Toolrooms that run spark-erosion and milling machines from one robot lose time whenever it carries a used electrode holder back to the magazine before fetching the next. They need a dual pneumatic finger gripper: a robot tool with two air-driven grippers and the tool half of a quick changer. It must take out the used holder and load the fresh one in one visit. Splashes of coolant and dielectric oil, chips and graphite dust reach it.

The robot must know whether each gripper is open, holding or empty. A clamped holder must stay clamped if the air fails. Buyers expect a middle-priced tool. The maker is a small machine shop that pays for no moulds or casting patterns.

The robot's changer is given. Its nose has a 38 mm guide and a narrower end that needs a 33.5 mm throat, and its balls lock under a 45° shoulder 12 to 15 mm below the face. Two 8 mm pins stand on a 66 mm circle. Three air nozzles at 18 mm pitch lie 43 mm from the axis. Six contacts at 2.54 mm pitch lie 41.6 mm from it, a quarter turn away.

| Target | Value |
|---|---|
| Yearly volume | 200 |
| Payload | 2 kg in each gripper |
| Robot's acceleration, loaded | up to 10 m/s² |
| Air failed, robot at rest | holds 2 kg |
| Holder's neck | 12 to 16 mm across flats, flats 9 mm long |
| Access under holder, front 35 mm of fingers | 33 mm wide, 7 mm high |
| Distance between the two holders | at least 250 mm |
| Longest dimension, grippers open | at most 375 mm |
| Depth below coupling face | at most 80 mm |
| Mass, empty | at most 2.3 kg |
| Air | 4 to 6.5 bar; any line can be regulated lower |
| Signals | 24 V, through the six contacts |

# The design

**What the holder asks of the fingers**

A 2 kg holder accelerated upward at 10 m/s² weighs 2 × 19.8 = 40 N. Its flange lies on the fingers, but I want friction alone to carry it. With a coefficient of 0.15 on two fingers, each must press with 40 / 0.3 = 133 N. With the air gone and the robot at rest, 20 / 0.3 = 67 N is enough.

The fingers must also be slim. The front 35 mm goes through an opening 33 mm wide and 7 mm high, so the drive has to sit well behind the holder.

**Two grippers at a right angle**

Opposed grippers are the obvious layout. With the reach that I need, 223 mm from the coupling's axis to a fingertip, they span 446 mm and miss the 375 mm limit. Parallel grippers need a plate about 300 mm wide to keep the holders 250 mm apart, and both loads enter the machine together. At 90° the holders are 213.5 × √2 = 302 mm apart, the open tool measures 334 mm corner to corner, and a quarter turn of the wrist swaps them.

The base is an L-shaped plate of 6061 aluminium, 8 mm thick with arms 60 mm wide. One accelerated load bends an arm at the ring's edge with 40 × 0.174 = 7 N·m, or 11 MPa, and gives about 14 MPa across the first screw holes. The thickness leaves 4 mm under the counterbored gripper screws and gives the ring's M5 screws 7 mm of thread.

**Pivoted jaws, not slides**

A sliding jaw would keep the fingers parallel. Half of a 48 mm housing gives it a guide only about 21 mm long, with the load some 90 mm in front. At a friction of 0.1 the guide eats 2 × 0.1 × 90 / 21 = 86 % of the finger force on top of the force itself. A pivot avoids that.

Each jaw turns on a PTFE-lined bush, 10 mm bore and 8 mm long. Jaws swing 2.7° each, and the gap between the notches grows from 9.6 to 18.3 mm. The narrower tips open to 17.9 mm, which leaves 0.95 mm each side of a 16 mm neck. The price is that the faces stand about 2° off the flats of a 16 mm neck, so they bear near an edge.

**A wedge between the tails**

Pistons pushing straight on the jaws' tails, 32 mm behind the pivots, would need 133 × 92.5 / 32 = 384 N each. At 4 bar that is a 35 mm bore for every jaw, and two of those do not fit side by side in 48 mm. One piston with a wedge does it: two slots at 10° spread both tails equally and pull them back again. A slope of 3° would lock itself, but would need 28 mm of stroke instead of 8.

Each tail carries a 4 mm hardened pin with a 6 mm roller. The pin bends under 588 N at 5.55 mm, which gives about 520 MPa, so it is a bought 60 HRC dowel.

**Spring to hold, air to help**

A check valve would hold only as long as no seal or tube leaks. A coil spring behind the piston holds without air: 126 N closed and 159 N open, at 4.2 N/mm.

- **Opening.** The piston must beat 159 N of spring and about 25 N of seal drag, 184 N in all. A 28 mm bore with an 8 mm rod gives 0.4 × 565 = 226 N at 4 bar. A 25 mm bore gives 176 N and would not open.
- **Closing.** At 3 bar the air adds 185 N. Less seal drag, 286 N reaches the wedge, 143 N per slot. With roller friction the slope acts as 14°, so each pin is pushed out with about 570 N. Each finger then presses with (570 × 32 − 143 × 9) / 92.5 = 183 N, against 133 N needed.
- **Air lost.** The spring alone keeps (357 × 32 − 63 × 9) / 92.5 = 117 N on each finger, against 67 N.
- **Pivots.** Pin and finger forces add to about 770 N, or 770 / (10 × 8) = 9.6 MPa on the bush. The drive pins are pushed 10.5 mm below the jaws' middle, and this tilt of 6 N·m loads the cheeks and the bush's edges; wear there is to be tested.

There are three nozzles for four cylinder chambers. Two lines open one gripper each, and the third, regulated to 3 bar, closes both. The cell vents it while either gripper is open, because 185 N more would stall the opening piston. The other gripper then holds by its spring.

**Housing and coupling**

The cylinder is bored straight into each aluminium housing, with no separate tube to seal. Housing and cover are hard-anodised, since the jaws slide between them with 0.1 mm of play. The bore is polished afterwards.

A one-piece steel coupling ring would add about 0.3 kg and use up the mass margin. An aluminium ring takes a hardened stainless insert where the balls bear. The same four M5 heads clamp ring and insert, and the master's pins locate in the ring.

**Processes for 200 a year**

Without moulds or patterns, every made piece but the coiled spring is turned, milled or laser-cut. That asks for radii in pockets and room for reamers and grinding wheels. Jaws, rollers and pivot sleeves are stainless 420, hardened and ground. The finger is a laser-cut 6 mm blank, flat and symmetrical, so one piece serves both sides. Its blade is hardened and its threaded root stays soft. The clamping force twists the root with 13 N·m, more than friction under two M4 screws holds, so the root also butts against a step in the jaw.

**Signals, wires and tubes**

A magnet ring on each piston works two bought switches in slots on the housing's back. "Clamped" is on from 0.6 to 7 mm of piston travel and "open" from 7 to 8 mm. Empty fingers close to 0, where both are off. Four signals and two supply wires fill the six contacts.

The switch leads run through two clips to a round six-pole plug, so the harness parts from the coupling without soldering. The four leads must be potted into the plug, because a clamp leaves gaps between them where oil would creep in; the model only has the clamp so far. The 4 mm air tubes run beside the cylinders, above their lowest face.

**Assembly and service**

Wedge and rod are 48 mm long and the channel is 43 mm, so they go in rod first at a slant. Rod seal, gland, piston, spring and cap follow from the rear. The cap is held down in a press while its screws go in. For seal changes, two long M3 studs with nuts and washers must come with the tool; they are not in the model yet. They take the place of two screws and let the spring out over its 126 / 4.2 = 30 mm before the cap comes free. Then come sleeves, rollers, jaws and cover. Each gripper hangs on four M5 screws and two dowels, and every cylinder seal can be changed from its rear.

**Check against the brief**

- **Payload and acceleration:** met by calculation with the closing air on, 55 N of friction against 40 N. While the other gripper is open, friction alone misses my aim: the spring holds 35 N, and the flange, pressed onto the fingers by an upward start, carries the other 5 N. Oily flats are to be tested: at a coefficient of 0.1 friction holds only 37 N, or 0.2 × 117 = 23 N on the spring alone, and the flange has to carry the rest.
- **Air failed:** met by calculation, 35 N against 20 N. A holder first clamped without closing air gets only about 65 N per finger, just short, so the cell must not clamp on the spring alone.
- **Necks of 12 to 16 mm:** met for opening, and the 9 mm flats fit the notch's 9.3 mm of flat floor; grip on the tilted faces is to be tested.
- **Access:** met, 29 mm wide when open and 6 mm high, plus about 0.3 mm of sag from the jaws' play.
- **Holder distance:** met, 302 mm.
- **Longest dimension:** met, 334 mm.
- **Depth:** met, 40 + 8 + 24 = 72 mm against at most 80 mm.
- **Robot's changer:** guide, throat, shoulder, pins, nozzles and contacts match in nominal size. The fits of the 38 mm guide and the 8 mm pin holes are not set yet and must be worked out before release.
- **Mass:** about 2 kg estimated, against at most 2.3 kg; to be weighed.
- **Air:** met by calculation at 6.5 bar, with 0.65 × 565 − 184 = 183 N left; to be tested at 4 bar, where only 42 N is left and the seal drag is an estimate.
- **Signals:** 24 V and six contacts met; the switching points are to be tested. A neck of 11 mm could not be told from empty fingers.
- **Splashes and dust:** missed at the contacts and the plug, to be tested elsewhere. The wedge's channel has drains and grease holes, but contacts and plug are not sealed. Before release, plug and socket must become a sealed pair, and it has to be worked out which six-pole pair fits the contact block. The contact strip needs a rubber seal against the master's face, for which the room has to be worked out: only 1 mm of the block is left between strip and ring. The model has neither yet.
- **200 a year:** no made piece needs a mould or pattern; whether the shop has the hours has to be worked out from machining times.
- **Price:** not costed, so a middle price isn't shown; made pieces, bought parts and assembly must be priced before release.

While one gripper is open, the other has only its spring, so the robot is better not accelerated hard then, though the flange would carry the holder. Whether upward starts can stay below 35 / 2 − 9.8 = 7.7 m/s² then is still to be asked of the buyer; if not, friction alone needs a stronger spring.

design.py (build123d, millimetres) builds the pieces and their assembly, and ends with product, the parts list, where each made piece names the folder of its shop programs. Its other words: bodies: what moves as one, the first standing still; joins: how the copies of a body hold; joints: a tree, each at 0 in the pose drawn; flexible: thin and springy; stops: copies that meet at the end of a range; loops: pins that close a linkage; springs: their two ends; cables: drawn only; order: each copy with the way it comes from, and how far; show: about six seconds of the product at work; stands: false if it is held, hung or bolted down; mounted: what a wall, door or bench holds; along: threaded on before the wire is fixed; tube: a soft hose that may be pinched shut; part_of: the larger machine; in_place: wound, tied or threaded where it sits; carries: the load of its use; yearly: how many are made in a year; spec: the ratings, loads, sizes and flows of such a product; drives: what moves each axis; tools: tool points with their payload; tolerances: datums, sizes and fits that matter, by piece. Part 1 of 2:

FILE: design.py
"""Dual pneumatic finger gripper: two wedge-driven pincer grippers at 90 degrees on the tool half of a quick changer."""
import math

from build123d import *


# Screws and pins
PITCH = {2: 0.4, 3: 0.5, 4: 0.7, 5: 0.8, 12: 1, 18: 1}
CLEARANCE = {2: 2.4, 3: 3.4, 4: 4.5, 5: 5.5}
CAP_HEAD = {3: (5.5, 2.5), 4: (7, 3), 5: (8.5, 4)}  # ISO 4762: head, key
FLAT_HEAD, COUNTERSINK = 8, 8.1  # DIN 7991 M4
DRILL_POINT = 0.3  # height of a 118 degree point, in diameters
DOWEL_D, DOWEL_L = 4, 16
DOWEL_PRESS, DOWEL_SLIP = 3.98, 4.03  # reamed holes: of the piece that keeps a dowel, and of the one that comes off it
SMALL_DOWEL_D, SMALL_DOWEL_L, SMALL_DOWEL_DEPTH = 3, 8, 4.5  # half in the ring, half in a block or the insert
SMALL_PRESS, SMALL_SLIP = 2.98, 3.03
REAMER_STOCK, REAMER_ROOM = 0.2, 0.7
LEAD_IN = 0.3
ROOT_R = 0.5  # inside corners of hardened pieces

# Plate
PLATE_T, ARM_W, ARM_L, ARM_CHAMFER = 8, 60, 96, 3
PLATE_BLEND, PLATE_HOLE = 30, 26
MOUNT_CBORE, MOUNT_CBORE_DEPTH = 9.5, 4
PLATE_DOWEL_DEPTH = 4.5
CLIPS = [((6, -22), -90), ((23, -5), 0)]  # lead clips under the plate: cable's axis, bearing of the screw

# Coupling: tool half of a ball-lock changer
RING_D, RING_H, RING_FLAT, RING_BORE, RING_EDGE = 80, 24, 37, 39, 0.5
RING_TURN = 45  # the contact flat faces this way, the air flat a quarter turn clockwise from it
RING_PCD, RING_CBORE, RING_CBORE_DEPTH = 63, 9, 6  # each head lies flat on one seat, half in the ring and half in the insert
LOCATOR_PCD, LOCATOR_D = 66, 8
LOCATOR_DEPTH = 14
RING_DOWEL_PCD, RING_DOWEL_DEPTH = 60, 9.5
INSERT_D, INSERT_PLAY = 64, 0.04
INSERT_FLANGE, INSERT_H, INSERT_NECK = 8.5, 15, 45.6
NECK_ROOM, NECK_ROOM_DEPTH = 46, 15.5
INSERT_BORE = [(23.3, 0), (20, -0.3), (19, -1.3), (19, -5.5), (16.75, -9), (16.75, -12)]  # radius, height: dish, lead-in, guide, cone, throat
RACE_D = 39.5  # the master's balls lock under this 45 degree cone
LOCATOR_NOTCH = 8.4  # stays clear of the master's pins however the insert lies on its dowel
CLOCK_PCD, CLOCK_ANGLE, CLOCK_HOLE = 55, 160, 3.1  # the dowel that clocks the insert

# Blocks on the ring's flats: x outward from the flat, z = 0 on the block's top
BLOCK_H = 16
BLOCK_DROP = 0.2  # under the coupling face, so that the master seats on the ring alone
BLOCK_SCREW_Z, BLOCK_GRIP, BLOCK_CBORE, BLOCK_THREAD = -11.5, 6, 6, 7
BLOCK_DOWEL_Y, AIR_DOWEL_Z, CONTACT_DOWEL_Z = 12, -6, -18.5
AIR_L, AIR_W, AIR_PITCH, AIR_SEAT, AIR_PASSAGE, AIR_PORT_Z = 47, 12, 18, 9, 3, -8
AIR_SCREW_Y, AIR_THREAD, AIR_PASSAGE_DEPTH = 9, 5.4, 8
AIR_SWIVEL = (8, -12, 5)  # elbows for: open A, open B, close both
CONTACT_L, CONTACT_W = 40, 15
CONTACT_SCREW_Y, CONTACT_FOOT_L, CONTACT_FOOT_Z = 12, 32, -22.5  # the middle is deeper, for the socket's flange
WIRE_ROOM_L, WIRE_ROOM_W, WIRE_ROOM_R, WINDOW_R = 15.6, 13, 3.2, 1.6
STRIP_X, STRIP_L, STRIP_W, STRIP_PLAY, STRIP_LEAD = 4.6, 26.6, 7, 0.05, 0.3
STRIP_T, STRIP_THREAD = 3.5, 3.9
STRIP_SCREW_Y, STRIP_CBORE, STRIP_CBORE_DEPTH = 9.8, 4.3, 1.8
STRIP_NOTCH_L, STRIP_NOTCH_W, STRIP_NOTCH_R = 16, 1, 0.9
STRIP_VENT, STRIP_VENT_AT = 1.2, (2.1, -5.08)
CONTACTS, CONTACT_PITCH, CONTACT_D = 6, 2.54, 1.5
CONTACT_TAIL = 6

# GX12 socket and plug, M12 x 1; the socket's z = 0 is on its flange
SOCKET_D, SOCKET_FRONT = 12, 10.5
SOCKET_Z, SOCKET_HOLE, SOCKET_FLANGE, SOCKET_FLANGE_T, SOCKET_NUT, SOCKET_NUT_T = -13, 12.2, 15, 2, 14, 2
SOCKET_BACK, SOCKET_CUP, SOCKET_PCD, SOCKET_PIN = 6.5, 3.5, 5.4, 0.9
SOCKET_BORE, SOCKET_DEPTH, SOCKET_KEY = 9.6, 8.5, (1.4, 1.2)
PLUG_L, PLUG_NOSE, PLUG_NOSE_D, PLUG_KEYWAY = 27.5, 6.5, 9.4, 2
PLUG_COLLAR_D, PLUG_COLLAR_L, PLUG_BARREL_D, PLUG_GRIP_D, PLUG_GRIP_L = 10.6, 1.3, 9.8, 11.2, 11.5
PLUG_RING_D, PLUG_RING_L, PLUG_RING_LIP = 15, 6, 0.8
PLUG_BACK, PLUG_WAY = (88, 16, -10), (9, 25, -1)

# Gripper: x outward from the housing's rear face, z = 0 on the plate's underside
GRIPPER_TURN = {"A": 180, "B": 90}
HOUSING_START, HOUSING_L, HOUSING_W = 30, 99, 48
COVER_T, JAW_ROOM, CHEEK_T, COVER_EDGE = 5, 10, 5, 0.7
MOUNT_X, MOUNT_Y = (26, 58), 18
MOUNT_THREAD, HOUSING_DOWEL_DEPTH = 12.2, 7
PIVOT_X, PIVOT_Y, PIVOT_CBORE_DEPTH = 91, 16, 2
BELLY_W, BELLY_Z = 41, -29
HUMP_W, HUMP_L, HUMP_Z, HUMP_R = 35, 44, -40, 4
BAY_END, BAY_Z, BAY_R = 40, -22, 7  # the belly is cut back to the hump's flanks, for fittings and tubes
LUG_END, LUG_CHAMFER = 64, 2
CHANNEL_X, CHANNEL_W, CHANNEL_H, CHANNEL_R = (44, 87), 24, 11, 3.5
DRAIN_D, DRAIN_X, GREASE_D = 6, (48.5, 82), 2  # through the channel's floor: a drain at each end, a grease hole under each roller
BORE, BORE_L, STROKE, ROD_D = 28, 29, 8, 8
SEAL_LEAD, SEAL_CONE = 0.5, 30  # at the mouth of the bore
ROD_SEAL_LEAD = 0.25  # at the mouth of the rod seal's pocket: the cone ends before the seal's outer lip
GLAND_THREAD, GLAND_TAPPED, GLAND_SEAT, GLAND_L = 18, 6.5, 17, 8.3  # M18 x 1, tapped past the gland's thread so that its nose seats
ROD_SEAL_D, ROD_SEAL_L, ROD_SEAL_ROOM, ROD_HOLE = 14, 4, 4.2, 11
PORT_X, PORT_Z = 26, -29  # M5 for the opening air, in both flanks
SLOT_Y, SLOT_Z, SLOT_D, SLOT_L, SLOT_MOUTH = 6, -37.7, 4.2, 31, 2.5  # round slots for 4 mm switches
SWITCH_D, SWITCH_L, SWITCH_SENSE_X, SWITCH_SCREW_X, SWITCH_LIFT = 4, 18, 12, 15.5, 0.12
SWITCH_REACH = 3.2  # the magnet gives 5 mT abreast of a switch, and its 2.8 mT of switching this far to each side
SWITCH_ON = {"open": 7, "clamped": 0.6}  # the piston's travel at which each comes on
SLEEVE_SEAT, SLEEVE_D, SLEEVE_BORE, SLEEVE_IN_HOUSING, SLEEVE_IN_COVER = 10, 9.97, 5.3, 2, 1.5
JAW_BUSH_D, JAW_BUSH_L = 12, 8
BUSH_PRESS = 0.04  # bushes are sold this much over their H7 seats

# Jaw: x and y from its pivot
JAW_GAP, JAW_NOSE, JAW_LAP = 6, 26.5, 5
JAW_PLAY, JAW_STEP, JAW_SHOULDER, JAW_BLEND = 0.1, 9.5, -25.5, 3.5
PIN_AT, PIN_L, PIN_OUT, TAIL_W = (-32, -9), 20, 10.5, 8
ROLLER_D, ROLLER_BORE = 6, 4.04
PIN_HOLE = 3.99  # ground, for an m6 pin in the hard tail
FINGER_SCREW_X, FINGER_SCREW_PITCH = 21, 12

# Finger: x from its root, y from the gripper's centre line
FINGER_L, FINGER_T, FINGER_TIP_CHAMFER = 92.5, 6, 1.2
FINGER_ROOT_CHAMFER = 0.6  # clears the corner of the lap
NECK_IN, NECK_OUT, PAD_Y, NOTCH_Y = 6, 10, 4.3, 4.8
PAD_X, NOTCH_X, SHOULDER_X = 71, (77.5, 88.5), 34

WEDGE_ANGLE, WEDGE_L, WEDGE_W, WEDGE_T, WEDGE_CHAMFER = 10, 21.5, 23.8, 10.8, 2.5
WEDGE_SLOT, WEDGE_OVERRUN, ROD_L, ROD_THREAD = 6.1, 1, 26.5, 7
ROD_PLAY, ROD_CHROME = 0.08, 0.02  # the chrome takes up half of the play
ROD_RELIEF_D, ROD_RELIEF_L, ROD_LEAD = 7.4, 1.5, 0.6
WEDGE_TILT = 16  # it goes into its channel rod first, at this slant
GLAND_PLAY, GLAND_THREAD_L, GLAND_RELIEF_D, GLAND_RELIEF_L, GLAND_SLOT = 0.04, 5, 16.5, 1.3, (3, 1.5)
PISTON_D, PISTON_L, PISTON_BOSS_D, PISTON_BOSS_L, PISTON_PILOT = 27.85, 15, 15, 4.5, 3
PISTON_POCKET, PISTON_POCKET_L, WASHER_D, WASHER_T = 22, 8.5, 9, 1
MAGNET_D, MAGNET_BORE, MAGNET_T, MAGNET_SEAT_D, MAGNET_SEAT_L = 26, 18, 2, 17.9, 2.5
CORD, GROOVE_W, PISTON_GROOVE_Z, CAP_GROOVE_Z = 2, 2.65, 4, 1.7
PISTON_GROOVE_D, CAP_GROOVE_D = 24.45, 24.7  # the sliding O-ring is squeezed by 11 %, the resting one by 17 %
CAP_W, CAP_H, CAP_T, CAP_R, CAP_SCREW_AT, CAP_GRIP, CAP_THREAD = HUMP_W, 30, 11, 3, (13.5, 11), 6, 8
CAP_SPIGOT_D = 27.88  # 0.07 of play is left when both coats are on
CAP_POCKET, CAP_POCKET_Z, CAP_PORT_Z = 22.5, -9, -6  # M5 for the closing air, in one flank
SPRING_D, SPRING_WIRE, SPRING_COILS, SPRING_FREE = 21, 2.1, 7, 61.5  # 126 N closed, 159 N open

# Push-in fittings M5 for 4 mm tube
ELBOW_HEX, ELBOW_HEX_H, ELBOW_THREAD = 10, 5, 4
ELBOW_D, ELBOW_NECK, ELBOW_H, ELBOW_REACH = 10.5, 9, 14.5, 18.5
TWIN_H = 25.5  # a twin elbow's second outlet
BANJO_D, BANJO_H, BANJO_HEX, BANJO_HEAD = 9.5, 5, 8, 2.5
TUBE_D, TUBE_BORE, TUBE_STOP, TUBE_BEND = 4, 2.5, 4.5, 20
TUBE_CLIP_W, TUBE_CLIP_T, TUBE_CLIP_MOUTH, TUBE_CLIP_RUN = 4, 1, 3, 23
PORT_SIDE = {"A": 1, "B": -1}  # each gripper takes its air on the flank toward the air block
LEAD_D = 2.7
WIRE_D = 0.5  # AWG 30 in the contact block
PLUG_BORE, PLUG_CUPS = 7, 12
CLIP_D, CLIP_W, CLIP_T, CLIP_HOLE_X, CLIP_END = 6.7, 10, 1.2, 11, 16

# Sizes that follow
CHEEK_Z = -COVER_T - JAW_ROOM
AXIS_Z = CHEEK_Z - CHANNEL_H / 2
JAW_T = JAW_ROOM - JAW_PLAY
JAW_IN, JAW_OUT = JAW_GAP / 2 - PIVOT_Y, HOUSING_W / 2 - PIVOT_Y
SLEEVE_L = SLEEVE_IN_HOUSING + JAW_ROOM + SLEEVE_IN_COVER
PISTON_X = BORE_L - PISTON_L
WEDGE_X = BORE_L - PISTON_PILOT + ROD_L
CAP_SPIGOT_L = PISTON_X - STROKE
SPRING_L = PISTON_X + PISTON_POCKET_L - CAP_POCKET_Z
PISTON_BAND_END = PISTON_L - PISTON_BOSS_L
MAGNET_X = PISTON_X + PISTON_BAND_END + MAGNET_T / 2
SWITCH_X = [MAGNET_X - travel - SWITCH_REACH - SWITCH_SENSE_X for travel in SWITCH_ON.values()]
WIRE_ROOM_TOP = SOCKET_Z + WIRE_ROOM_L / 2
PLATE_Z = -HUMP_Z
FACE_Z = PLATE_Z + PLATE_T + RING_H
WEDGE_SLOPE = math.tan(math.radians(WEDGE_ANGLE))
JAW_SWING = math.degrees(STROKE * WEDGE_SLOPE / (PIN_AT[1] * WEDGE_SLOPE - PIN_AT[0]))
SIDES = (1, -1)


def polar(radius, angle):
    return radius * math.cos(math.radians(angle)), radius * math.sin(math.radians(angle))


def on_arms(points):
    """Points of a gripper, on both arms of the plate."""
    return [tuple(Vector(HOUSING_START + x, y).rotate(Axis.Z, turn))[:2] for turn in GRIPPER_TURN.values() for x, y in points]


# Hole patterns
MOUNT_HOLES = [(x, s * MOUNT_Y) for x in MOUNT_X for s in SIDES]
MOUNT_DOWELS = [(sum(MOUNT_X) / 2, s * MOUNT_Y) for s in SIDES]
PIVOTS = [(PIVOT_X, s * PIVOT_Y) for s in SIDES]
CAP_HOLES = [(s * CAP_SCREW_AT[0], t * CAP_SCREW_AT[1]) for s in SIDES for t in SIDES]
JAW_HOLES = [(FINGER_SCREW_X, (JAW_IN + JAW_OUT + s * FINGER_SCREW_PITCH) / 2) for s in SIDES]
FINGER_HOLES = [(x - JAW_STEP, y + PIVOT_Y) for x, y in JAW_HOLES]
RING_HOLES = [polar(RING_PCD / 2, a) for a in range(0, 360, 90)]
LOCATORS = [polar(LOCATOR_PCD / 2, a - RING_TURN) for a in (0, 180)]
RING_DOWELS = [polar(RING_DOWEL_PCD / 2, a - RING_TURN) for a in (90, 270)]
CLOCK_DOWEL = polar(CLOCK_PCD / 2, CLOCK_ANGLE)
PLATE_RING_HOLES, PLATE_RING_DOWELS = ([tuple(Vector(p).rotate(Axis.Z, RING_TURN))[:2] for p in holes] for holes in (RING_HOLES, RING_DOWELS))
CLIP_HOLES = [tuple(Vector(at) + Vector(polar(CLIP_HOLE_X, bearing)))[:2] for at, bearing in CLIPS]
AIR_LINES = [k * AIR_PITCH for k in (-1, 0, 1)]
CONTACT_ROW = [(k - (CONTACTS - 1) / 2) * CONTACT_PITCH for k in range(CONTACTS)]
STRIP_VENTS = [(s * STRIP_VENT_AT[0], s * STRIP_VENT_AT[1]) for s in SIDES]
SOCKET_PINS = [polar(SOCKET_PCD / 2, 126 + 72 * k) for k in range(5)] + [(0, 0)]
# Ends of the wedge's left slot: the pin stands one overrun from its rear end when the fingers are closed
WEDGE_SLOT_ENDS = [(PIVOT_X + PIN_AT[0] - WEDGE_X + run, PIVOT_Y + PIN_AT[1] - run * WEDGE_SLOPE) for run in (-WEDGE_OVERRUN, STROKE + 1.5 * WEDGE_OVERRUN)]
GREASE_HOLES = [(PIVOT_X + PIN_AT[0], s * (PIVOT_Y + PIN_AT[1] - STROKE * WEDGE_SLOPE / 2)) for s in SIDES]

UP, DOWN = (Align.CENTER, Align.CENTER, Align.MIN), (Align.CENTER, Align.CENTER, Align.MAX)
FROM_X = (Align.MIN, Align.CENTER)


# Features. Holes go down from the current locations.

def facing(way, points):
    """Locations at points on a face that looks this way."""
    return Locations(*[Plane(origin=p, z_dir=way).location for p in points])


def flat_hole(d, depth, lead=0):
    Cylinder(d / 2, depth, align=DOWN, mode=Mode.SUBTRACT)
    if lead:
        Cone(d / 2, d / 2 + lead, lead, align=DOWN, mode=Mode.SUBTRACT)


def drilled_hole(d, depth, lead=0):
    flat_hole(d, depth, lead)
    with Locations((0, 0, -depth)):
        Cone(0, d / 2, DRILL_POINT * d, align=DOWN, mode=Mode.SUBTRACT)


def dowel_hole(d, depth):
    flat_hole(d, depth, LEAD_IN)
    drilled_hole(round(d) - REAMER_STOCK, depth + REAMER_ROOM)


def seal_bore(d, depth, lead):
    flat_hole(d, depth)
    Cone(d / 2, d / 2 + lead, lead / math.tan(math.radians(SEAL_CONE)), align=DOWN, mode=Mode.SUBTRACT)


def tap_drill_depth(d, thread):
    return thread + 2 * PITCH[d]


def tapped_hole(d, thread):
    flat_hole(d, thread)
    drilled_hole(d - PITCH[d], tap_drill_depth(d, thread))


def countersunk_hole(d, mouth, depth):
    flat_hole(d, depth, (mouth - d) / 2)


def outline(corners):
    """A face through corners (x, y) or (x, y, radius)."""
    with BuildSketch() as sketch:
        Polygon(*[c[:2] for c in corners], align=None)
        for x, y, radius in (c for c in corners if len(c) == 3):
            fillet(sketch.vertices().sort_by_distance((x, y, 0))[0], radius)
    return sketch.sketch


def turned(profile):
    """A turned body about z from its half section: corners (radius, z) or (radius, z, blend)."""
    with BuildSketch(Plane.XZ) as section:
        add(outline(profile))
    revolve(section.sketch, axis=Axis.Z)


# Made pieces

def make_plate():
    with BuildPart() as plate:
        with BuildSketch() as shape:
            Circle(RING_D / 2)
            for turn in GRIPPER_TURN.values():
                Rectangle(ARM_L, ARM_W, rotation=turn, align=FROM_X)
            chamfer(shape.vertices().filter_by(lambda v: Vector(v).length > ARM_L), ARM_CHAMFER)
            fillet(shape.vertices().filter_by(lambda v: Vector(v).length < ARM_W and abs(max(-v.X, v.Y) - ARM_W / 2) < ARM_W / 10 and min(abs(abs(v.X) - ARM_W / 2), abs(abs(v.Y) - ARM_W / 2)) < 0.01), PLATE_BLEND)
            Circle(PLATE_HOLE / 2, mode=Mode.SUBTRACT)
        extrude(amount=PLATE_T)
        with Locations((0, 0, PLATE_T)):
            with Locations(*on_arms(MOUNT_HOLES)):
                CounterBoreHole(CLEARANCE[5] / 2, MOUNT_CBORE / 2, MOUNT_CBORE_DEPTH)
            with Locations(*PLATE_RING_HOLES):
                Hole(5 / 2)
            with Locations(*CLIP_HOLES):
                Hole(4 / 2)
            with Locations(*PLATE_RING_DOWELS):
                flat_hole(DOWEL_PRESS, PLATE_T, LEAD_IN)
        with facing((0, 0, -1), on_arms(MOUNT_DOWELS)):
            dowel_hole(DOWEL_SLIP, PLATE_DOWEL_DEPTH)
    return plate.part


RING_OUTSIDE = [(RING_D / 2 - RING_EDGE, 0), (RING_D / 2, -RING_EDGE), (RING_D / 2, -RING_H)]
RING_INSIDE = [(INSERT_D / 2 + LEAD_IN, 0), (INSERT_D / 2, -LEAD_IN), (INSERT_D / 2, -INSERT_FLANGE), (NECK_ROOM / 2 + RING_EDGE, -INSERT_FLANGE),
               (NECK_ROOM / 2, -INSERT_FLANGE - RING_EDGE), (NECK_ROOM / 2, -NECK_ROOM_DEPTH), (RING_BORE / 2, -NECK_ROOM_DEPTH), (RING_BORE / 2, -RING_H)]
CONTACT_FLAT_HOLES = [(RING_FLAT, s * CONTACT_SCREW_Y, BLOCK_SCREW_Z - BLOCK_DROP) for s in SIDES]
AIR_FLAT_HOLES = [(s * AIR_SCREW_Y, -RING_FLAT, BLOCK_SCREW_Z - BLOCK_DROP) for s in SIDES]
CONTACT_FLAT_DOWELS = [(RING_FLAT, s * BLOCK_DOWEL_Y, CONTACT_DOWEL_Z - BLOCK_DROP) for s in SIDES]
AIR_FLAT_DOWELS = [(s * BLOCK_DOWEL_Y, -RING_FLAT, AIR_DOWEL_Z - BLOCK_DROP) for s in SIDES]


def make_ring_body():
    with BuildPart() as ring:
        turned(RING_OUTSIDE + RING_INSIDE[::-1])
        with PolarLocations(RING_FLAT, 2, -90, 180):
            Box(RING_D, RING_D, RING_H, align=(Align.MIN, Align.CENTER, Align.MAX), mode=Mode.SUBTRACT)
        with Locations(*RING_HOLES):
            CounterBoreHole(CLEARANCE[5] / 2, RING_CBORE / 2, RING_CBORE_DEPTH)
        with Locations(*LOCATORS):
            flat_hole(LOCATOR_D, LOCATOR_DEPTH, LEAD_IN)
        with facing((0, 0, -1), [(x, y, -RING_H) for x, y in RING_DOWELS]):
            dowel_hole(DOWEL_SLIP, RING_DOWEL_DEPTH)
        with Locations((*CLOCK_DOWEL, -INSERT_FLANGE)):
            dowel_hole(SMALL_PRESS, SMALL_DOWEL_DEPTH)
        for side, screws, dowels in (((1, 0, 0), CONTACT_FLAT_HOLES, CONTACT_FLAT_DOWELS), ((0, -1, 0), AIR_FLAT_HOLES, AIR_FLAT_DOWELS)):
            with facing(side, screws):
                tapped_hole(3, BLOCK_THREAD)
            with facing(side, dowels):
                dowel_hole(SMALL_PRESS, SMALL_DOWEL_DEPTH)
    return ring.part


INSERT_R = (INSERT_D - INSERT_PLAY) / 2
INSERT_OUTSIDE = [(INSERT_R - LEAD_IN, 0), (INSERT_R, -LEAD_IN), (INSERT_R, RING_EDGE - INSERT_FLANGE), (INSERT_R - RING_EDGE, -INSERT_FLANGE),
                  (INSERT_NECK / 2, -INSERT_FLANGE, ROOT_R), (INSERT_NECK / 2, RING_EDGE - INSERT_H), (INSERT_NECK / 2 - RING_EDGE, -INSERT_H)]
INSERT_INSIDE = INSERT_BORE + [(RACE_D / 2, -INSERT_H)]


def make_locking_insert():
    with BuildPart() as insert:
        turned(INSERT_OUTSIDE + INSERT_INSIDE[::-1])
        with Locations(*RING_HOLES):
            CounterBoreHole(CLEARANCE[5] / 2, RING_CBORE / 2, RING_CBORE_DEPTH)
        floors = insert.edges().filter_by(GeomType.CIRCLE).filter_by_position(Axis.Z, -RING_CBORE_DEPTH - 0.01, -RING_CBORE_DEPTH + 0.01)
        fillet(floors.filter_by(lambda edge: math.isclose(edge.radius, RING_CBORE / 2)), ROOT_R)
        with Locations(*LOCATORS):
            flat_hole(LOCATOR_NOTCH, INSERT_H, LEAD_IN)
        with facing((0, 0, -1), [(*CLOCK_DOWEL, -INSERT_FLANGE)]):
            drilled_hole(CLOCK_HOLE, SMALL_DOWEL_DEPTH, LEAD_IN)
    return insert.part


def make_air_block():
    with BuildPart() as block:
        with BuildSketch():
            Rectangle(AIR_W, AIR_L, align=FROM_X)
        extrude(amount=-BLOCK_H)
        with Locations(*[(AIR_W / 2, y) for y in AIR_LINES]):  # seats for the master's rubber nozzles
            drilled_hole(AIR_PASSAGE, AIR_PASSAGE_DEPTH, (AIR_SEAT - AIR_PASSAGE) / 2)
        with facing((1, 0, 0), [(AIR_W, y, AIR_PORT_Z) for y in AIR_LINES]):
            tapped_hole(5, AIR_THREAD)
        with facing((1, 0, 0), [(AIR_W, s * AIR_SCREW_Y, BLOCK_SCREW_Z) for s in SIDES]):
            CounterBoreHole(CLEARANCE[3] / 2, BLOCK_CBORE / 2, AIR_W - BLOCK_GRIP)
        with facing((-1, 0, 0), [(0, s * BLOCK_DOWEL_Y, AIR_DOWEL_Z) for s in SIDES]):
            dowel_hole(SMALL_SLIP, SMALL_DOWEL_DEPTH)
    return block.part


def make_contact_block():
    with BuildPart() as block:
        with BuildSketch():
            Rectangle(CONTACT_W, CONTACT_L, align=FROM_X)
        extrude(amount=-BLOCK_H)
        with BuildSketch():
            Rectangle(CONTACT_W, CONTACT_FOOT_L, align=FROM_X)
        extrude(amount=CONTACT_FOOT_Z)
        with BuildSketch():  # pocket that locates the contact strip
            with Locations((STRIP_X, 0)):
                SlotOverall(STRIP_L + 2 * STRIP_PLAY, STRIP_W + 2 * STRIP_PLAY, rotation=90)
        extrude(amount=-STRIP_T, mode=Mode.SUBTRACT)
        chamfer(block.faces().sort_by(Axis.Z)[-1].inner_wires()[0].edges(), STRIP_LEAD)
        with BuildSketch():  # window for the contacts' tails
            with Locations((STRIP_X, 0)):
                RectangleRounded(STRIP_W + 2 * STRIP_PLAY, WIRE_ROOM_L, WINDOW_R)
        extrude(amount=WIRE_ROOM_TOP - WIRE_ROOM_R, mode=Mode.SUBTRACT)
        with BuildSketch(Plane.YZ):  # room for the socket and the wires' slack, shut by the ring's flat
            with Locations((0, SOCKET_Z)):
                RectangleRounded(WIRE_ROOM_L, WIRE_ROOM_L, WIRE_ROOM_R)
        extrude(amount=WIRE_ROOM_W, mode=Mode.SUBTRACT)
        with Locations(*[(STRIP_X, s * STRIP_SCREW_Y, -STRIP_T) for s in SIDES]):
            tapped_hole(2, STRIP_THREAD)
        with facing((1, 0, 0), [(CONTACT_W, 0, SOCKET_Z)]):
            flat_hole(SOCKET_HOLE, CONTACT_W - WIRE_ROOM_W)
        with facing((1, 0, 0), [(CONTACT_W, s * CONTACT_SCREW_Y, BLOCK_SCREW_Z) for s in SIDES]):
            CounterBoreHole(CLEARANCE[3] / 2, BLOCK_CBORE / 2, CONTACT_W - BLOCK_GRIP)
        with facing((-1, 0, 0), [(0, s * BLOCK_DOWEL_Y, CONTACT_DOWEL_Z) for s in SIDES]):
            dowel_hole(SMALL_SLIP, SMALL_DOWEL_DEPTH)
    return block.part


def make_housing():
    with BuildPart() as housing:
        with BuildSketch(Plane.XY.offset(CHEEK_Z)):  # lower cheek
            Rectangle(HOUSING_L, HOUSING_W, align=FROM_X)
        extrude(amount=-CHEEK_T)
        with BuildSketch(Plane.XY.offset(CHEEK_Z)):  # the block behind the jaws, on which the cover sits
            Rectangle(LUG_END, HOUSING_W, align=FROM_X)
        extrude(amount=JAW_ROOM)
        with BuildSketch(Plane.XY.offset(CHEEK_Z)):
            Rectangle(HOUSING_L, BELLY_W, align=FROM_X)
        extrude(amount=BELLY_Z - CHEEK_Z)
        with BuildSketch(Plane.XY.offset(BELLY_Z)) as hump:
            Rectangle(HUMP_L, HUMP_W, align=FROM_X)
            fillet(hump.vertices().group_by(Axis.X)[-1], HUMP_R)
        extrude(amount=HUMP_Z - BELLY_Z)
        with BuildSketch(Plane.XY.offset(BAY_Z)):  # bays beside the cylinder
            with Locations(*[(0, s * (HUMP_W / 2 + BAY_R)) for s in SIDES]):
                SlotOverall(2 * BAY_END, 2 * BAY_R)
        extrude(amount=BELLY_Z - BAY_Z, mode=Mode.SUBTRACT)
        with BuildSketch(Plane.XY.offset(-COVER_T)):  # channel for the wedge and the jaws' tails
            with Locations((CHANNEL_X[0], 0)):
                RectangleRounded(CHANNEL_X[1] - CHANNEL_X[0], CHANNEL_W, CHANNEL_R, align=FROM_X)
        extrude(amount=-JAW_ROOM - CHANNEL_H, mode=Mode.SUBTRACT)
        lug_edges = housing.edges().filter_by(Axis.Z).filter_by_position(Axis.X, LUG_END - 0.1, LUG_END + 0.1)
        chamfer(lug_edges.filter_by_position(Axis.Y, -MOUNT_Y, MOUNT_Y), LUG_CHAMFER)
        with Locations(*[(x, 0, CHEEK_Z - CHANNEL_H) for x in DRAIN_X]):
            flat_hole(DRAIN_D, CHANNEL_H)
        with Locations(*[(x, y, CHEEK_Z - CHANNEL_H) for x, y in GREASE_HOLES]):
            flat_hole(GREASE_D, CHANNEL_H)
        with facing((-1, 0, 0), [(0, 0, AXIS_Z)]):  # cylinder
            seal_bore(BORE, BORE_L, SEAL_LEAD)
            with Locations((0, 0, -BORE_L)):
                flat_hole(GLAND_THREAD, GLAND_TAPPED)
                flat_hole(GLAND_SEAT, GLAND_L)
            with Locations((0, 0, -BORE_L - GLAND_L)):
                seal_bore(ROD_SEAL_D, ROD_SEAL_ROOM, ROD_SEAL_LEAD)
            flat_hole(ROD_HOLE, CHANNEL_X[0])
        with facing((-1, 0, 0), [(0, y, AXIS_Z + z) for y, z in CAP_HOLES]):
            tapped_hole(3, CAP_THREAD)
        with facing((-1, 0, 0), [(0, s * SLOT_Y, SLOT_Z) for s in SIDES]):  # switch slots
            drilled_hole(SLOT_D, SLOT_L)
        with BuildSketch(Plane.XY.offset(HUMP_Z)):
            with Locations(*[(0, s * SLOT_Y) for s in SIDES]):
                SlotOverall(2 * SLOT_L, SLOT_MOUTH)
        extrude(amount=SLOT_Z - HUMP_Z, mode=Mode.SUBTRACT)
        for s in SIDES:
            with facing((0, s, 0), [(PORT_X, s * HUMP_W / 2, PORT_Z)]):
                flat_hole(5, (HUMP_W - SLOT_Y) / 2)
        with Locations((0, 0, -COVER_T)):
            with Locations(*MOUNT_HOLES):
                tapped_hole(5, MOUNT_THREAD)
            with Locations(*MOUNT_DOWELS):
                dowel_hole(DOWEL_PRESS, HOUSING_DOWEL_DEPTH + 0.5)
        with Locations(*[(x, y, CHEEK_Z) for x, y in PIVOTS]):
            flat_hole(SLEEVE_SEAT, SLEEVE_IN_HOUSING, LEAD_IN)
            Hole(5 / 2)
    return housing.part


def make_cover():
    with BuildPart() as cover:
        with BuildSketch():
            Rectangle(HOUSING_L, HOUSING_W, align=FROM_X)
        extrude(amount=-COVER_T)
        chamfer(cover.edges().group_by(Axis.Z)[-1], COVER_EDGE)
        with Locations(*MOUNT_HOLES):
            Hole(CLEARANCE[5] / 2)
        with Locations(*PIVOTS):
            CounterBoreHole(CLEARANCE[5] / 2, MOUNT_CBORE / 2, PIVOT_CBORE_DEPTH)
        with facing((0, 0, -1), [(x, y, -COVER_T) for x, y in MOUNT_DOWELS]):
            flat_hole(DOWEL_SLIP, COVER_T, LEAD_IN)
        with facing((0, 0, -1), [(x, y, -COVER_T) for x, y in PIVOTS]):
            flat_hole(SLEEVE_SEAT, SLEEVE_IN_COVER, LEAD_IN)
    return cover.part


def make_left_jaw():
    tail = JAW_IN + TAIL_W
    with BuildPart() as jaw:
        with BuildSketch():
            add(outline([(JAW_NOSE, JAW_IN), (JAW_NOSE, JAW_OUT), (JAW_SHOULDER, JAW_OUT), (JAW_SHOULDER, tail, JAW_BLEND), (PIN_AT[0], tail), (PIN_AT[0], JAW_IN)]))
            with Locations(PIN_AT):
                Circle(TAIL_W / 2)
        extrude(amount=JAW_T)
        with BuildSketch(Plane.XZ):  # half lap for the finger
            add(outline([(JAW_STEP, 0), (JAW_NOSE, 0), (JAW_NOSE, JAW_LAP), (JAW_STEP, JAW_LAP, ROOT_R)]))
        extrude(amount=HOUSING_W, both=True, mode=Mode.SUBTRACT)
        with facing((0, 0, -1), [(0, 0)]):
            flat_hole(JAW_BUSH_D, JAW_T, LEAD_IN)
        with facing((0, 0, -1), [PIN_AT]):
            flat_hole(PIN_HOLE, JAW_T, LEAD_IN)
        with Locations(*[(x, y, JAW_T) for x, y in JAW_HOLES]):
            countersunk_hole(CLEARANCE[4], COUNTERSINK, JAW_T)
    return jaw.part


def make_right_jaw():
    with BuildPart() as jaw:
        add(make_left_jaw())
        mirror(about=Plane.XZ, mode=Mode.REPLACE)
    return jaw.part


def make_finger():
    root_in, root_out, lap, notch = JAW_GAP / 2, HOUSING_W / 2, JAW_NOSE - JAW_STEP, NOTCH_Y - PAD_Y
    with BuildPart() as finger:
        with BuildSketch():
            add(outline([(0, root_in), (lap, root_in), (lap + NECK_IN - root_in, NECK_IN, 4),
                         (PAD_X - NECK_IN + PAD_Y, NECK_IN, 4), (PAD_X, PAD_Y, 1),
                         (NOTCH_X[0] - 2 * notch, PAD_Y), (NOTCH_X[0], NOTCH_Y, 3.5), (NOTCH_X[1], NOTCH_Y, 3.5), (NOTCH_X[1] + 2 * notch, PAD_Y),
                         (FINGER_L - notch, PAD_Y), (FINGER_L, NOTCH_Y), (FINGER_L, NECK_OUT - 2), (FINGER_L - 4, NECK_OUT),
                         (SHOULDER_X + root_out - NECK_OUT, NECK_OUT, 15), (SHOULDER_X, root_out, 5), (0, root_out)]))
        extrude(amount=FINGER_T / 2, both=True)
        with BuildSketch(Plane.XZ):  # tip and root are eased on both faces, so that one finger serves either side
            for x, size in ((FINGER_L, FINGER_TIP_CHAMFER), (0, FINGER_ROOT_CHAMFER)):
                with Locations(*[(x, s * FINGER_T / 2) for s in SIDES]):
                    RegularPolygon(size, 4)
        extrude(amount=-root_out, mode=Mode.SUBTRACT)
        with Locations(*FINGER_HOLES):
            Hole(4 / 2)
    return finger.part


SLEEVE_OUTSIDE = [(SLEEVE_D / 2 - LEAD_IN, SLEEVE_L), (SLEEVE_D / 2, SLEEVE_L - LEAD_IN), (SLEEVE_D / 2, LEAD_IN), (SLEEVE_D / 2 - LEAD_IN, 0)]


def make_pivot_sleeve():
    with BuildPart() as sleeve:
        turned(SLEEVE_OUTSIDE + [(SLEEVE_BORE / 2, 0), (SLEEVE_BORE / 2, SLEEVE_L)])
    return sleeve.part


def make_roller():
    with BuildPart() as roller:
        Cylinder(ROLLER_D / 2, WEDGE_T, align=UP)
        with Locations((0, 0, WEDGE_T)):
            flat_hole(ROLLER_BORE, WEDGE_T)
    return roller.part


ROD_R = (ROD_D - ROD_PLAY) / 2
ROD_OUTSIDE = [(ROD_R - ROD_LEAD, -ROD_L), (ROD_R, 2 * ROD_LEAD - ROD_L), (ROD_R, -ROD_RELIEF_L / 2)]


def make_wedge():
    with BuildPart() as wedge:
        with BuildSketch() as head:
            Rectangle(WEDGE_L, WEDGE_W, align=FROM_X)
            chamfer(head.vertices(), WEDGE_CHAMFER)
            for s in SIDES:
                (x0, y0), (x1, y1) = WEDGE_SLOT_ENDS
                SlotCenterPoint(((x0 + x1) / 2, s * (y0 + y1) / 2), (x1, s * y1), WEDGE_SLOT, mode=Mode.SUBTRACT)
        extrude(amount=WEDGE_T / 2, both=True)
        with BuildSketch():  # piston rod
            Polygon((0, 0), (-ROD_L, 0), *[(x, r) for r, x in ROD_OUTSIDE], (0, ROD_RELIEF_D / 2 + ROOT_R), align=None)
            with Locations((0, ROD_RELIEF_D / 2)):  # relief for the grinding wheel
                RectangleRounded(ROD_RELIEF_L, ROD_D, ROOT_R, align=(Align.MAX, Align.MIN), mode=Mode.SUBTRACT)
        revolve(axis=Axis.X)
        with facing((-1, 0, 0), [(-ROD_L, 0, 0)]):
            tapped_hole(4, ROD_THREAD)
    return wedge.part


GLAND_PILOT_R = (GLAND_SEAT - GLAND_PLAY) / 2
GLAND_OUTSIDE = [(GLAND_PILOT_R - LEAD_IN, GLAND_L), (GLAND_PILOT_R, GLAND_L - LEAD_IN), (GLAND_PILOT_R, GLAND_THREAD_L),
                 (GLAND_THREAD / 2, GLAND_THREAD_L - RING_EDGE), (GLAND_THREAD / 2, 0)]


def make_rod_gland():
    """Guides the rod, and shuts the seal's pocket; it unscrews through the cylinder."""
    with BuildPart() as gland:
        turned([(0, GLAND_L), *GLAND_OUTSIDE, (0, 0)])
        with BuildSketch(Plane.XZ):  # run-in of the thread
            with Locations((GLAND_RELIEF_D / 2, GLAND_THREAD_L)):
                Rectangle(GLAND_THREAD, GLAND_RELIEF_L, align=Align.MIN)
        revolve(axis=Axis.Z, mode=Mode.SUBTRACT)
        with Locations((0, 0, GLAND_L)):
            flat_hole(ROD_D, GLAND_L, LEAD_IN)
        Box(BORE, *GLAND_SLOT, align=UP, mode=Mode.SUBTRACT)  # for the driver; it also lets the air under the piston
    return gland.part


MAGNET_SEAT_END = PISTON_BAND_END + MAGNET_SEAT_L
PISTON_OUTSIDE = [(PISTON_BOSS_D / 2, PISTON_L), (PISTON_BOSS_D / 2, MAGNET_SEAT_END), (MAGNET_SEAT_D / 2 - LEAD_IN, MAGNET_SEAT_END), (MAGNET_SEAT_D / 2, MAGNET_SEAT_END - LEAD_IN),
                  (MAGNET_SEAT_D / 2, PISTON_BAND_END), (PISTON_D / 2 - LEAD_IN, PISTON_BAND_END), (PISTON_D / 2, PISTON_BAND_END - LEAD_IN),
                  (PISTON_D / 2, LEAD_IN), (PISTON_D / 2 - LEAD_IN, 0)]


def seal_groove(d, z):
    with BuildSketch(Plane.XZ) as groove:
        with Locations((d / 2, z)):
            Rectangle(BORE, GROOVE_W, align=Align.MIN)
    revolve(groove.sketch, axis=Axis.Z, mode=Mode.SUBTRACT)


def make_piston():
    with BuildPart() as piston:
        turned([(0, PISTON_L), *PISTON_OUTSIDE, (0, 0)])
        seal_groove(PISTON_GROOVE_D, PISTON_GROOVE_Z)
        with Locations((0, 0, PISTON_L)):
            flat_hole(ROD_D, PISTON_PILOT, LEAD_IN)
            flat_hole(CLEARANCE[4], PISTON_L)
        with facing((0, 0, -1), [(0, 0, 0)]):
            flat_hole(PISTON_POCKET, PISTON_POCKET_L, RING_EDGE)
    return piston.part


CAP_OUTSIDE = [(CAP_SPIGOT_D / 2 - RING_EDGE, CAP_SPIGOT_L), (CAP_SPIGOT_D / 2, CAP_SPIGOT_L - RING_EDGE), (CAP_SPIGOT_D / 2, 0)]


def make_cylinder_cap():
    with BuildPart() as cap:
        with BuildSketch():
            RectangleRounded(CAP_W, CAP_H, CAP_R)
        extrude(amount=-CAP_T)
        turned([(0, CAP_SPIGOT_L), *CAP_OUTSIDE, (0, 0)])
        seal_groove(CAP_GROOVE_D, CAP_GROOVE_Z)
        with Locations((0, 0, CAP_SPIGOT_L)):
            flat_hole(CAP_POCKET, CAP_SPIGOT_L - CAP_POCKET_Z)
        with facing((0, 0, -1), [(x, y, -CAP_T) for x, y in CAP_HOLES]):
            CounterBoreHole(CLEARANCE[3] / 2, BLOCK_CBORE / 2, CAP_T - CAP_GRIP, CAP_T)
        with facing((1, 0, 0), [(CAP_W / 2, 0, CAP_PORT_Z)]):
            flat_hole(5, CAP_W / 2)
    return cap.part


def make_closing_spring():
    """The room that the coil takes when the fingers are closed."""
    with BuildPart() as spring:
        Cylinder(SPRING_D / 2, SPRING_L, align=UP)
        Hole(SPRING_D / 2 - SPRING_WIRE)
    return spring.part


# Bought pieces

def hex_socket(z, key, depth):
    with BuildSketch(Plane.XY.offset(z)) as socket:
        RegularPolygon(key / 2, 6, major_radius=False)
    extrude(socket.sketch, amount=-depth, mode=Mode.SUBTRACT)


def shank(d, length):
    tip = 0.12 * d
    return [(d / 2, tip - length), (d / 2 - tip, -length), (0, -length)]


def make_cap_screw(d, length):
    head, key = CAP_HEAD[d]
    with BuildPart() as screw:
        turned([(0, d), (head / 2 - 0.08 * d, d), (head / 2, 0.9 * d), (head / 2, 0.04 * d), (head / 2 - 0.04 * d, 0), (d / 2, 0), *shank(d, length)])
        hex_socket(d, key, 0.55 * d)
    return screw.part


def make_flat_screw(length):
    with BuildPart() as screw:
        turned([(0, 0), (FLAT_HEAD / 2, 0), (FLAT_HEAD / 2, (FLAT_HEAD - COUNTERSINK) / 2), (2, 2 - COUNTERSINK / 2), *shank(4, length)])
        hex_socket(0, 2.5, 1.8)
    return screw.part


def make_strip_screw():
    with BuildPart() as screw:
        turned([(0, 1.6), (1.2, 1.6), (2, 0.7), (2, 0), (1, 0), *shank(2, 5)])
        with Locations(Location((0, 0, 1.6), 45), Location((0, 0, 1.6), -45)):
            Box(2.1, 0.5, 1.1, align=DOWN, mode=Mode.SUBTRACT)
    return screw.part


def make_grub_screw():
    with BuildPart() as screw:
        turned([(0, 0), (1, 0), *shank(2, 4)])
        hex_socket(0, 0.9, 1.5)
    return screw.part


def make_dowel(d, length):
    with BuildPart() as pin:
        turned([(0, 0), (d / 2 - 0.17, 0), (d / 2, 0.63), (d / 2, length), (0, length)])
        fillet(pin.edges().sort_by(Axis.Z)[-1], 0.3)
    return pin.part


def make_bush(bore, outside, length):
    with BuildPart() as bush:
        Cylinder((outside + BUSH_PRESS) / 2, length, align=UP)
        Hole(bore / 2)
        chamfer(bush.edges().filter_by(GeomType.CIRCLE), (outside - bore) / 10)
    return bush.part


def make_o_ring(bore, cord):
    with BuildPart() as ring:
        Torus((bore + cord) / 2, cord / 2)
    return ring.part


def make_rod_seal():
    """The heel lies on z = 0; the cup opens toward the air at +z, and the wiper stands out behind it."""
    inner, outer, lip = ROD_D / 2, ROD_SEAL_D / 2, 0.3
    with BuildPart() as seal:
        turned([(inner + lip, lip), (inner - lip / 2, -1), (inner + 0.5, -1), (inner + 1.3, 0), (outer - 0.1, 0), (outer - 0.1, ROD_SEAL_L / 2), (outer + lip, ROD_SEAL_L - 0.5), (outer - 0.6, ROD_SEAL_L),
                ((inner + outer) / 2, ROD_SEAL_L / 2), (inner + 0.6, ROD_SEAL_L), (inner - lip, ROD_SEAL_L - 0.5), (inner + 0.1, ROD_SEAL_L / 2)])
    return seal.part


def make_sealing_washer():
    with BuildPart() as washer:
        Cylinder(WASHER_D / 2, WASHER_T, align=UP)
        Hole(4 / 2)
    return washer.part


def make_magnet():
    with BuildPart() as magnet:
        Cylinder(MAGNET_D / 2, MAGNET_T, align=UP)
        Hole(MAGNET_BORE / 2)
    return magnet.part


def make_switch():
    with BuildPart() as switch:
        with BuildSketch(Plane.YZ):
            Circle(SWITCH_D / 2)
            Rectangle(SLOT_MOUTH - 0.1, SLOT_Z - HUMP_Z - SWITCH_LIFT, align=(Align.CENTER, Align.MAX))
        extrude(amount=SWITCH_L)
        with Locations((SWITCH_SCREW_X, 0)):
            Hole(2 / 2)
    return switch.part


def make_fitting_stud():
    with BuildPart() as stud:
        with BuildSketch():
            RegularPolygon(ELBOW_HEX / 2, 6, major_radius=False)
        extrude(amount=ELBOW_HEX_H)
        turned([(0, 0), (5 / 2, 0), *shank(5, ELBOW_THREAD)])
        Cylinder(ELBOW_NECK / 4, ELBOW_HEX_H + ELBOW_THREAD, align=UP)  # the body swivels on this
        Hole(TUBE_BORE / 2)
    return stud.part


def outlets(*heights):
    """Locations whose z runs along a fitting's tubes."""
    return Locations(*[Plane(origin=(0, 0, height), z_dir=(1, 0, 0)).location for height in heights])


def push_in_outlet(d):
    """A tube's socket with its release collar."""
    Cylinder(ELBOW_NECK / 2 - 0.2, ELBOW_REACH - 3, align=UP)
    Cylinder(TUBE_D / 2 + 1, ELBOW_REACH, align=UP)
    with Locations((0, 0, 6)):
        Cylinder(d / 2, ELBOW_REACH - 8.2, align=UP)
    with Locations((0, 0, ELBOW_REACH)):
        Cylinder(TUBE_D, 1.1, align=DOWN)
        flat_hole(TUBE_D, ELBOW_REACH - TUBE_STOP)
        flat_hole(TUBE_BORE, ELBOW_REACH)


def make_elbow_body(*heights):
    """The swivelling body of an elbow, with one outlet or two."""
    top = heights[-1]
    with BuildPart() as body:
        with Locations((0, 0, ELBOW_HEX_H)):
            Cylinder(ELBOW_D / 2, 6, align=UP)
            Cylinder(ELBOW_NECK / 2 - 0.1, top - ELBOW_HEX_H, align=UP)
        with Locations((0, 0, top)):
            Sphere(ELBOW_NECK / 2)
        with outlets(*heights):
            push_in_outlet(ELBOW_D)
        with facing((0, 0, -1), [(0, 0, ELBOW_HEX_H)]):
            flat_hole(ELBOW_NECK / 2, ELBOW_THREAD)
            flat_hole(TUBE_BORE + 0.2, top - ELBOW_HEX_H + TUBE_BORE / 2 + 0.2)
    return body.part


def make_banjo_bolt():
    with BuildPart() as bolt:
        with BuildSketch(Plane.XY.offset(2 * BANJO_H)):
            RegularPolygon(BANJO_HEX / 2, 6, major_radius=False)
        extrude(amount=BANJO_HEAD)
        turned([(0, 2 * BANJO_H), (5 / 2, 2 * BANJO_H), *shank(5, ELBOW_THREAD)])
        with facing((0, 0, -1), [(0, 0, -ELBOW_THREAD)]):
            flat_hole(TUBE_BORE + 0.2, ELBOW_THREAD + BANJO_H + TUBE_BORE)
        with outlets(BANJO_H):
            Cylinder(TUBE_BORE / 2, BANJO_D, align=UP, mode=Mode.SUBTRACT)
    return bolt.part


def make_banjo_body():
    with BuildPart() as body:
        Cylinder(BANJO_D / 2, 2 * BANJO_H, align=UP)
        with outlets(BANJO_H):
            push_in_outlet(BANJO_D)
        Hole(5 / 2)
    return body.part


def make_port_plug():
    with BuildPart() as plug:
        turned([(0, BANJO_HEAD), (BANJO_HEX / 2, BANJO_HEAD), (BANJO_HEX / 2, 0), (5 / 2, 0), *shank(5, ELBOW_THREAD)])
        hex_socket(BANJO_HEAD, 2.5, BANJO_HEAD)
    return plug.part


def make_tube(*corners):
    with BuildPart() as tube:
        with BuildLine() as path:
            FilletPolyline(*corners, radius=TUBE_BEND)
        with BuildSketch(Plane(origin=corners[0], z_dir=corners[1] - corners[0])):
            Circle(TUBE_D / 2)
            Circle(TUBE_BORE / 2, mode=Mode.SUBTRACT)
        sweep(path=path.line)
    return tube.part


def make_tube_clip():
    """Two jaws, one over the other, that open toward -x."""
    with BuildPart() as clip:
        with BuildSketch():
            Rectangle(2 * TUBE_CLIP_T, AXIS_Z - PORT_Z)
            with GridLocations(0, AXIS_Z - PORT_Z, 1, 2):
                Circle(TUBE_D / 2 + TUBE_CLIP_T)
                Circle(TUBE_D / 2 - 0.1, mode=Mode.SUBTRACT)
                Rectangle(TUBE_D, TUBE_CLIP_MOUTH, align=(Align.MAX, Align.CENTER), mode=Mode.SUBTRACT)
        extrude(amount=TUBE_CLIP_W / 2, both=True)
    return clip.part

def make_contact_insulator():
    with BuildPart() as strip:
        with BuildSketch():
            SlotOverall(STRIP_L, STRIP_W, rotation=90)
            with Locations((-STRIP_W / 2, 0)):
                RectangleRounded(2 * STRIP_NOTCH_W, STRIP_NOTCH_L, STRIP_NOTCH_R, mode=Mode.SUBTRACT)
        extrude(amount=-STRIP_T)
        with Locations(*[(0, y) for y in CONTACT_ROW]):
            Hole(CONTACT_D / 2)
        with Locations(*STRIP_VENTS):
            Hole(STRIP_VENT / 2)
        with Locations(*[(0, s * STRIP_SCREW_Y) for s in SIDES]):
            CounterBoreHole(CLEARANCE[2] / 2, STRIP_CBORE / 2, STRIP_CBORE_DEPTH)
    return strip.part


def make_contact():
    with BuildPart() as pin:
        turned([(0, 1.5), (0.3, 1.5), (0.45, 1.3), (0.45, 0.6), (0.95, 0.6), (0.95, 0), (CONTACT_D / 2, 0), (CONTACT_D / 2, -STRIP_T),
                (0.9, -STRIP_T), (0.9, -STRIP_T - 0.4), (0.5, -STRIP_T - 0.4), (0.5, -CONTACT_TAIL), (0, -CONTACT_TAIL)])
    return pin.part


def make_socket_shell():
    with BuildPart() as shell:
        with Locations((0, 0, -SOCKET_BACK)):
            Cylinder(SOCKET_D / 2, SOCKET_BACK + SOCKET_FRONT, align=UP)
        chamfer(shell.edges().filter_by(GeomType.CIRCLE), 0.4)
        Cylinder(SOCKET_FLANGE / 2, SOCKET_FLANGE_T, align=DOWN)
        Hole(SOCKET_BORE / 2)
        with Locations((0, SOCKET_BORE / 2, SOCKET_FRONT)):  # the key, for insert and plug
            Box(*SOCKET_KEY, SOCKET_FRONT + SOCKET_BACK, align=DOWN)
    return shell.part


def make_socket_insert():
    with BuildPart() as insert:
        with Locations((0, 0, -SOCKET_BACK)):
            Cylinder(SOCKET_BORE / 2, SOCKET_BACK + SOCKET_FRONT - SOCKET_DEPTH, align=UP)
        with Locations((0, SOCKET_BORE / 2, -SOCKET_BACK)):
            Box(*SOCKET_KEY, SOCKET_FRONT + SOCKET_BACK, align=UP, mode=Mode.SUBTRACT)
        with Locations(*[(x, y, -SOCKET_BACK - SOCKET_CUP) for x, y in SOCKET_PINS]):
            Cylinder(SOCKET_PIN / 2, SOCKET_CUP + SOCKET_BACK + SOCKET_FRONT - 2, align=UP)
    return insert.part


def make_socket_nut():
    with BuildPart() as nut:
        with BuildSketch():
            RegularPolygon(SOCKET_NUT / 2, 6, major_radius=False)
            Circle(SOCKET_D / 2, mode=Mode.SUBTRACT)
        extrude(amount=SOCKET_NUT_T)
    return nut.part


PLUG_COLLAR_END = PLUG_L - PLUG_NOSE


def make_plug_shell():
    """From the cable's end at z = 0: clamp, grip, the barrel on which the ring slides, and the collar that it draws against the socket."""
    collar = PLUG_COLLAR_END - PLUG_COLLAR_L
    with BuildPart() as shell:
        turned([(0, 0), (4.6, 0), (4.6, 5.5), (PLUG_GRIP_D / 2, 7), (PLUG_GRIP_D / 2, PLUG_GRIP_L), (PLUG_BARREL_D / 2, PLUG_GRIP_L), (PLUG_BARREL_D / 2, collar),
                (PLUG_COLLAR_D / 2, collar), (PLUG_COLLAR_D / 2, PLUG_COLLAR_END), (0, PLUG_COLLAR_END)])
        with Locations((0, 0, 2.6)):
            Box(12.4, 3, 3.6)
            Cylinder(5.1, 3.6)  # the clamp's strap
        with facing((0, 1, 0), [(s * 5.2, 1.5, 2.6) for s in SIDES] + [(0, PLUG_GRIP_D / 2 - 1, 8.5)]):  # the screws of clamp and grip
            Cylinder(0.9, 1.6, align=UP)
        Hole(PLUG_BORE / 2)
    return shell.part


def make_plug_ring():
    with BuildPart() as ring:
        turned([(PLUG_BARREL_D / 2 + 0.1, 0), (PLUG_RING_D / 2 - 1, 0), (PLUG_RING_D / 2, 1), (PLUG_RING_D / 2, PLUG_RING_L - 1.5), (PLUG_RING_D / 2 - 1, PLUG_RING_L),
                (SOCKET_D / 2, PLUG_RING_L), (SOCKET_D / 2, PLUG_RING_LIP), (PLUG_BARREL_D / 2 + 0.1, PLUG_RING_LIP)])
        with BuildSketch():
            with PolarLocations(PLUG_RING_D / 2, 36):
                RegularPolygon(0.4, 4)
        extrude(amount=PLUG_RING_L, mode=Mode.SUBTRACT)
    return ring.part


def make_plug_insert():
    with BuildPart() as insert:
        turned([(0, PLUG_CUPS), (PLUG_BORE / 2, PLUG_CUPS), (PLUG_BORE / 2, PLUG_COLLAR_END), (PLUG_NOSE_D / 2, PLUG_COLLAR_END), (PLUG_NOSE_D / 2, PLUG_L - 0.5), (PLUG_NOSE_D / 2 - 0.5, PLUG_L), (0, PLUG_L)])
        with Locations((0, 0, PLUG_L)):
            with Locations((0, PLUG_NOSE_D / 2)):  # the keyway, between the same two contacts as the socket's key
                flat_hole(PLUG_KEYWAY, PLUG_NOSE)
            with Locations(*SOCKET_PINS):
                flat_hole(SOCKET_PIN + 0.1, PLUG_NOSE)
    return insert.part


def make_clip():
    """Nylon P-clip, shut, and spread by the four leads that it pinches: the cable runs along y, the screw is at +x."""
    middle = CLIP_D / 2 + CLIP_T
    with BuildPart() as clip:
        with BuildSketch(Plane.XZ):
            Rectangle(CLIP_END, 2 * CLIP_T, align=Align.MIN)
            with Locations((0, middle)):
                Circle(middle)
                Circle(CLIP_D / 2, mode=Mode.SUBTRACT)
        extrude(amount=CLIP_W / 2, both=True)
        fillet(clip.edges().filter_by(Axis.Z).group_by(Axis.X)[-1], 0.4 * CLIP_W)
        with Locations((CLIP_HOLE_X, 0)):
            Hole(4.4 / 2)
    return clip.part


# Places

def place(origin, z_dir, x_dir):
    return Plane(origin=origin, x_dir=x_dir, z_dir=z_dir).location


def point(frame, *at):
    return (frame * Pos(*at)).position


def way(frame, *along):
    return point(frame, *along) - frame.position


def along_rod(x, sense=1):
    """On the cylinder's axis, with z toward the fingers or (sense -1) away from them."""
    return place((x, 0, AXIS_Z), (sense, 0, 0), (0, 1, 0))


GRIPPER = {name: Pos(0, 0, PLATE_Z) * Rot(0, 0, turn) * Pos(HOUSING_START, 0) for name, turn in GRIPPER_TURN.items()}
JAW = {(name, s): frame * Pos(PIVOT_X, s * PIVOT_Y, CHEEK_Z + JAW_PLAY / 2) for name, frame in GRIPPER.items() for s in SIDES}
SWITCH = [frame * Pos(x, s * SLOT_Y, SLOT_Z - SWITCH_LIFT) for frame in GRIPPER.values() for s, x in zip(SIDES, SWITCH_X)]
RING = Pos(0, 0, FACE_Z) * Rot(0, 0, RING_TURN)
CONTACT_BLOCK = RING * Pos(RING_FLAT, 0, -BLOCK_DROP)
AIR_BLOCK = RING * Rot(0, 0, -90) * Pos(RING_FLAT, 0, -BLOCK_DROP)
STRIP = CONTACT_BLOCK * Pos(STRIP_X, 0)
SOCKET = CONTACT_BLOCK * place((WIRE_ROOM_W, 0, SOCKET_Z), (1, 0, 0), (0, 1, 0))
PLUG = place(Vector(PLUG_BACK) + (0, 0, PLATE_Z + PLATE_T), PLUG_WAY, (-PLUG_WAY[1], PLUG_WAY[0], 0))
CLIP = [place((*at, PLATE_Z), (0, 0, -1), (*polar(1, bearing), 0)) for at, bearing in CLIPS]
AIR_ELBOW = [AIR_BLOCK * place((AIR_W, y, AIR_PORT_Z), (1, 0, 0), (0, *polar(1, swivel - 90))) for y, swivel in zip(AIR_LINES, AIR_SWIVEL)]


def port(name, x, z, side=1):
    """A fitting's seat on a gripper's flank, with its tube pointing to the rear."""
    s = side * PORT_SIDE[name]
    return GRIPPER[name] * place((x, s * HUMP_W / 2, z), (0, s, 0), (-1, 0, 0))


OPENING_PORT = {name: port(name, PORT_X, PORT_Z) for name in GRIPPER}
CLOSING_PORT = {name: port(name, CAP_PORT_Z, AXIS_Z) for name in GRIPPER}
ELBOW = AIR_ELBOW + [OPENING_PORT["B"]]
BANJO = [OPENING_PORT["A"], CLOSING_PORT["A"]]
TWIN = CLOSING_PORT["B"]


def leg(fitting, run, height=ELBOW_H):
    """A point on the axis of a fitting's tube."""
    return point(fitting, run, 0, height)


# The tubes run under the plate, beside the cylinders and above their backs: corners
TUBE_RUN = {
    "Opening tube A": [leg(AIR_ELBOW[0], TUBE_STOP), leg(AIR_ELBOW[0], 28), leg(BANJO[0], 74, BANJO_H), leg(BANJO[0], TUBE_STOP, BANJO_H)],
    "Opening tube B": [leg(AIR_ELBOW[1], TUBE_STOP), leg(AIR_ELBOW[1], 34), leg(ELBOW[3], 80), leg(ELBOW[3], TUBE_STOP)],
    "Closing tube": [leg(AIR_ELBOW[2], TUBE_STOP), leg(AIR_ELBOW[2], 33), leg(TWIN, 36, TWIN_H), leg(TWIN, TUBE_STOP, TWIN_H)],
    "Link tube": [leg(TWIN, TUBE_STOP), leg(TWIN, HOUSING_START + CAP_PORT_Z + HUMP_W / 2 + BANJO_H), leg(BANJO[1], TUBE_STOP, BANJO_H)],
}
TUBE_CLIP = [place(leg(fitting, TUBE_CLIP_RUN, height) + (0, 0, (PORT_Z - AXIS_Z) / 2), way(fitting, 1, 0, 0), way(fitting, 0, 0, 1)) for fitting, height in ((BANJO[1], BANJO_H), (TWIN, ELBOW_H))]

if __name__ == "__main__":
    grippers = list(GRIPPER.values())
    housing, cover, cap, piston, wedge = make_housing(), make_cover(), make_cylinder_cap(), make_piston(), make_wedge()
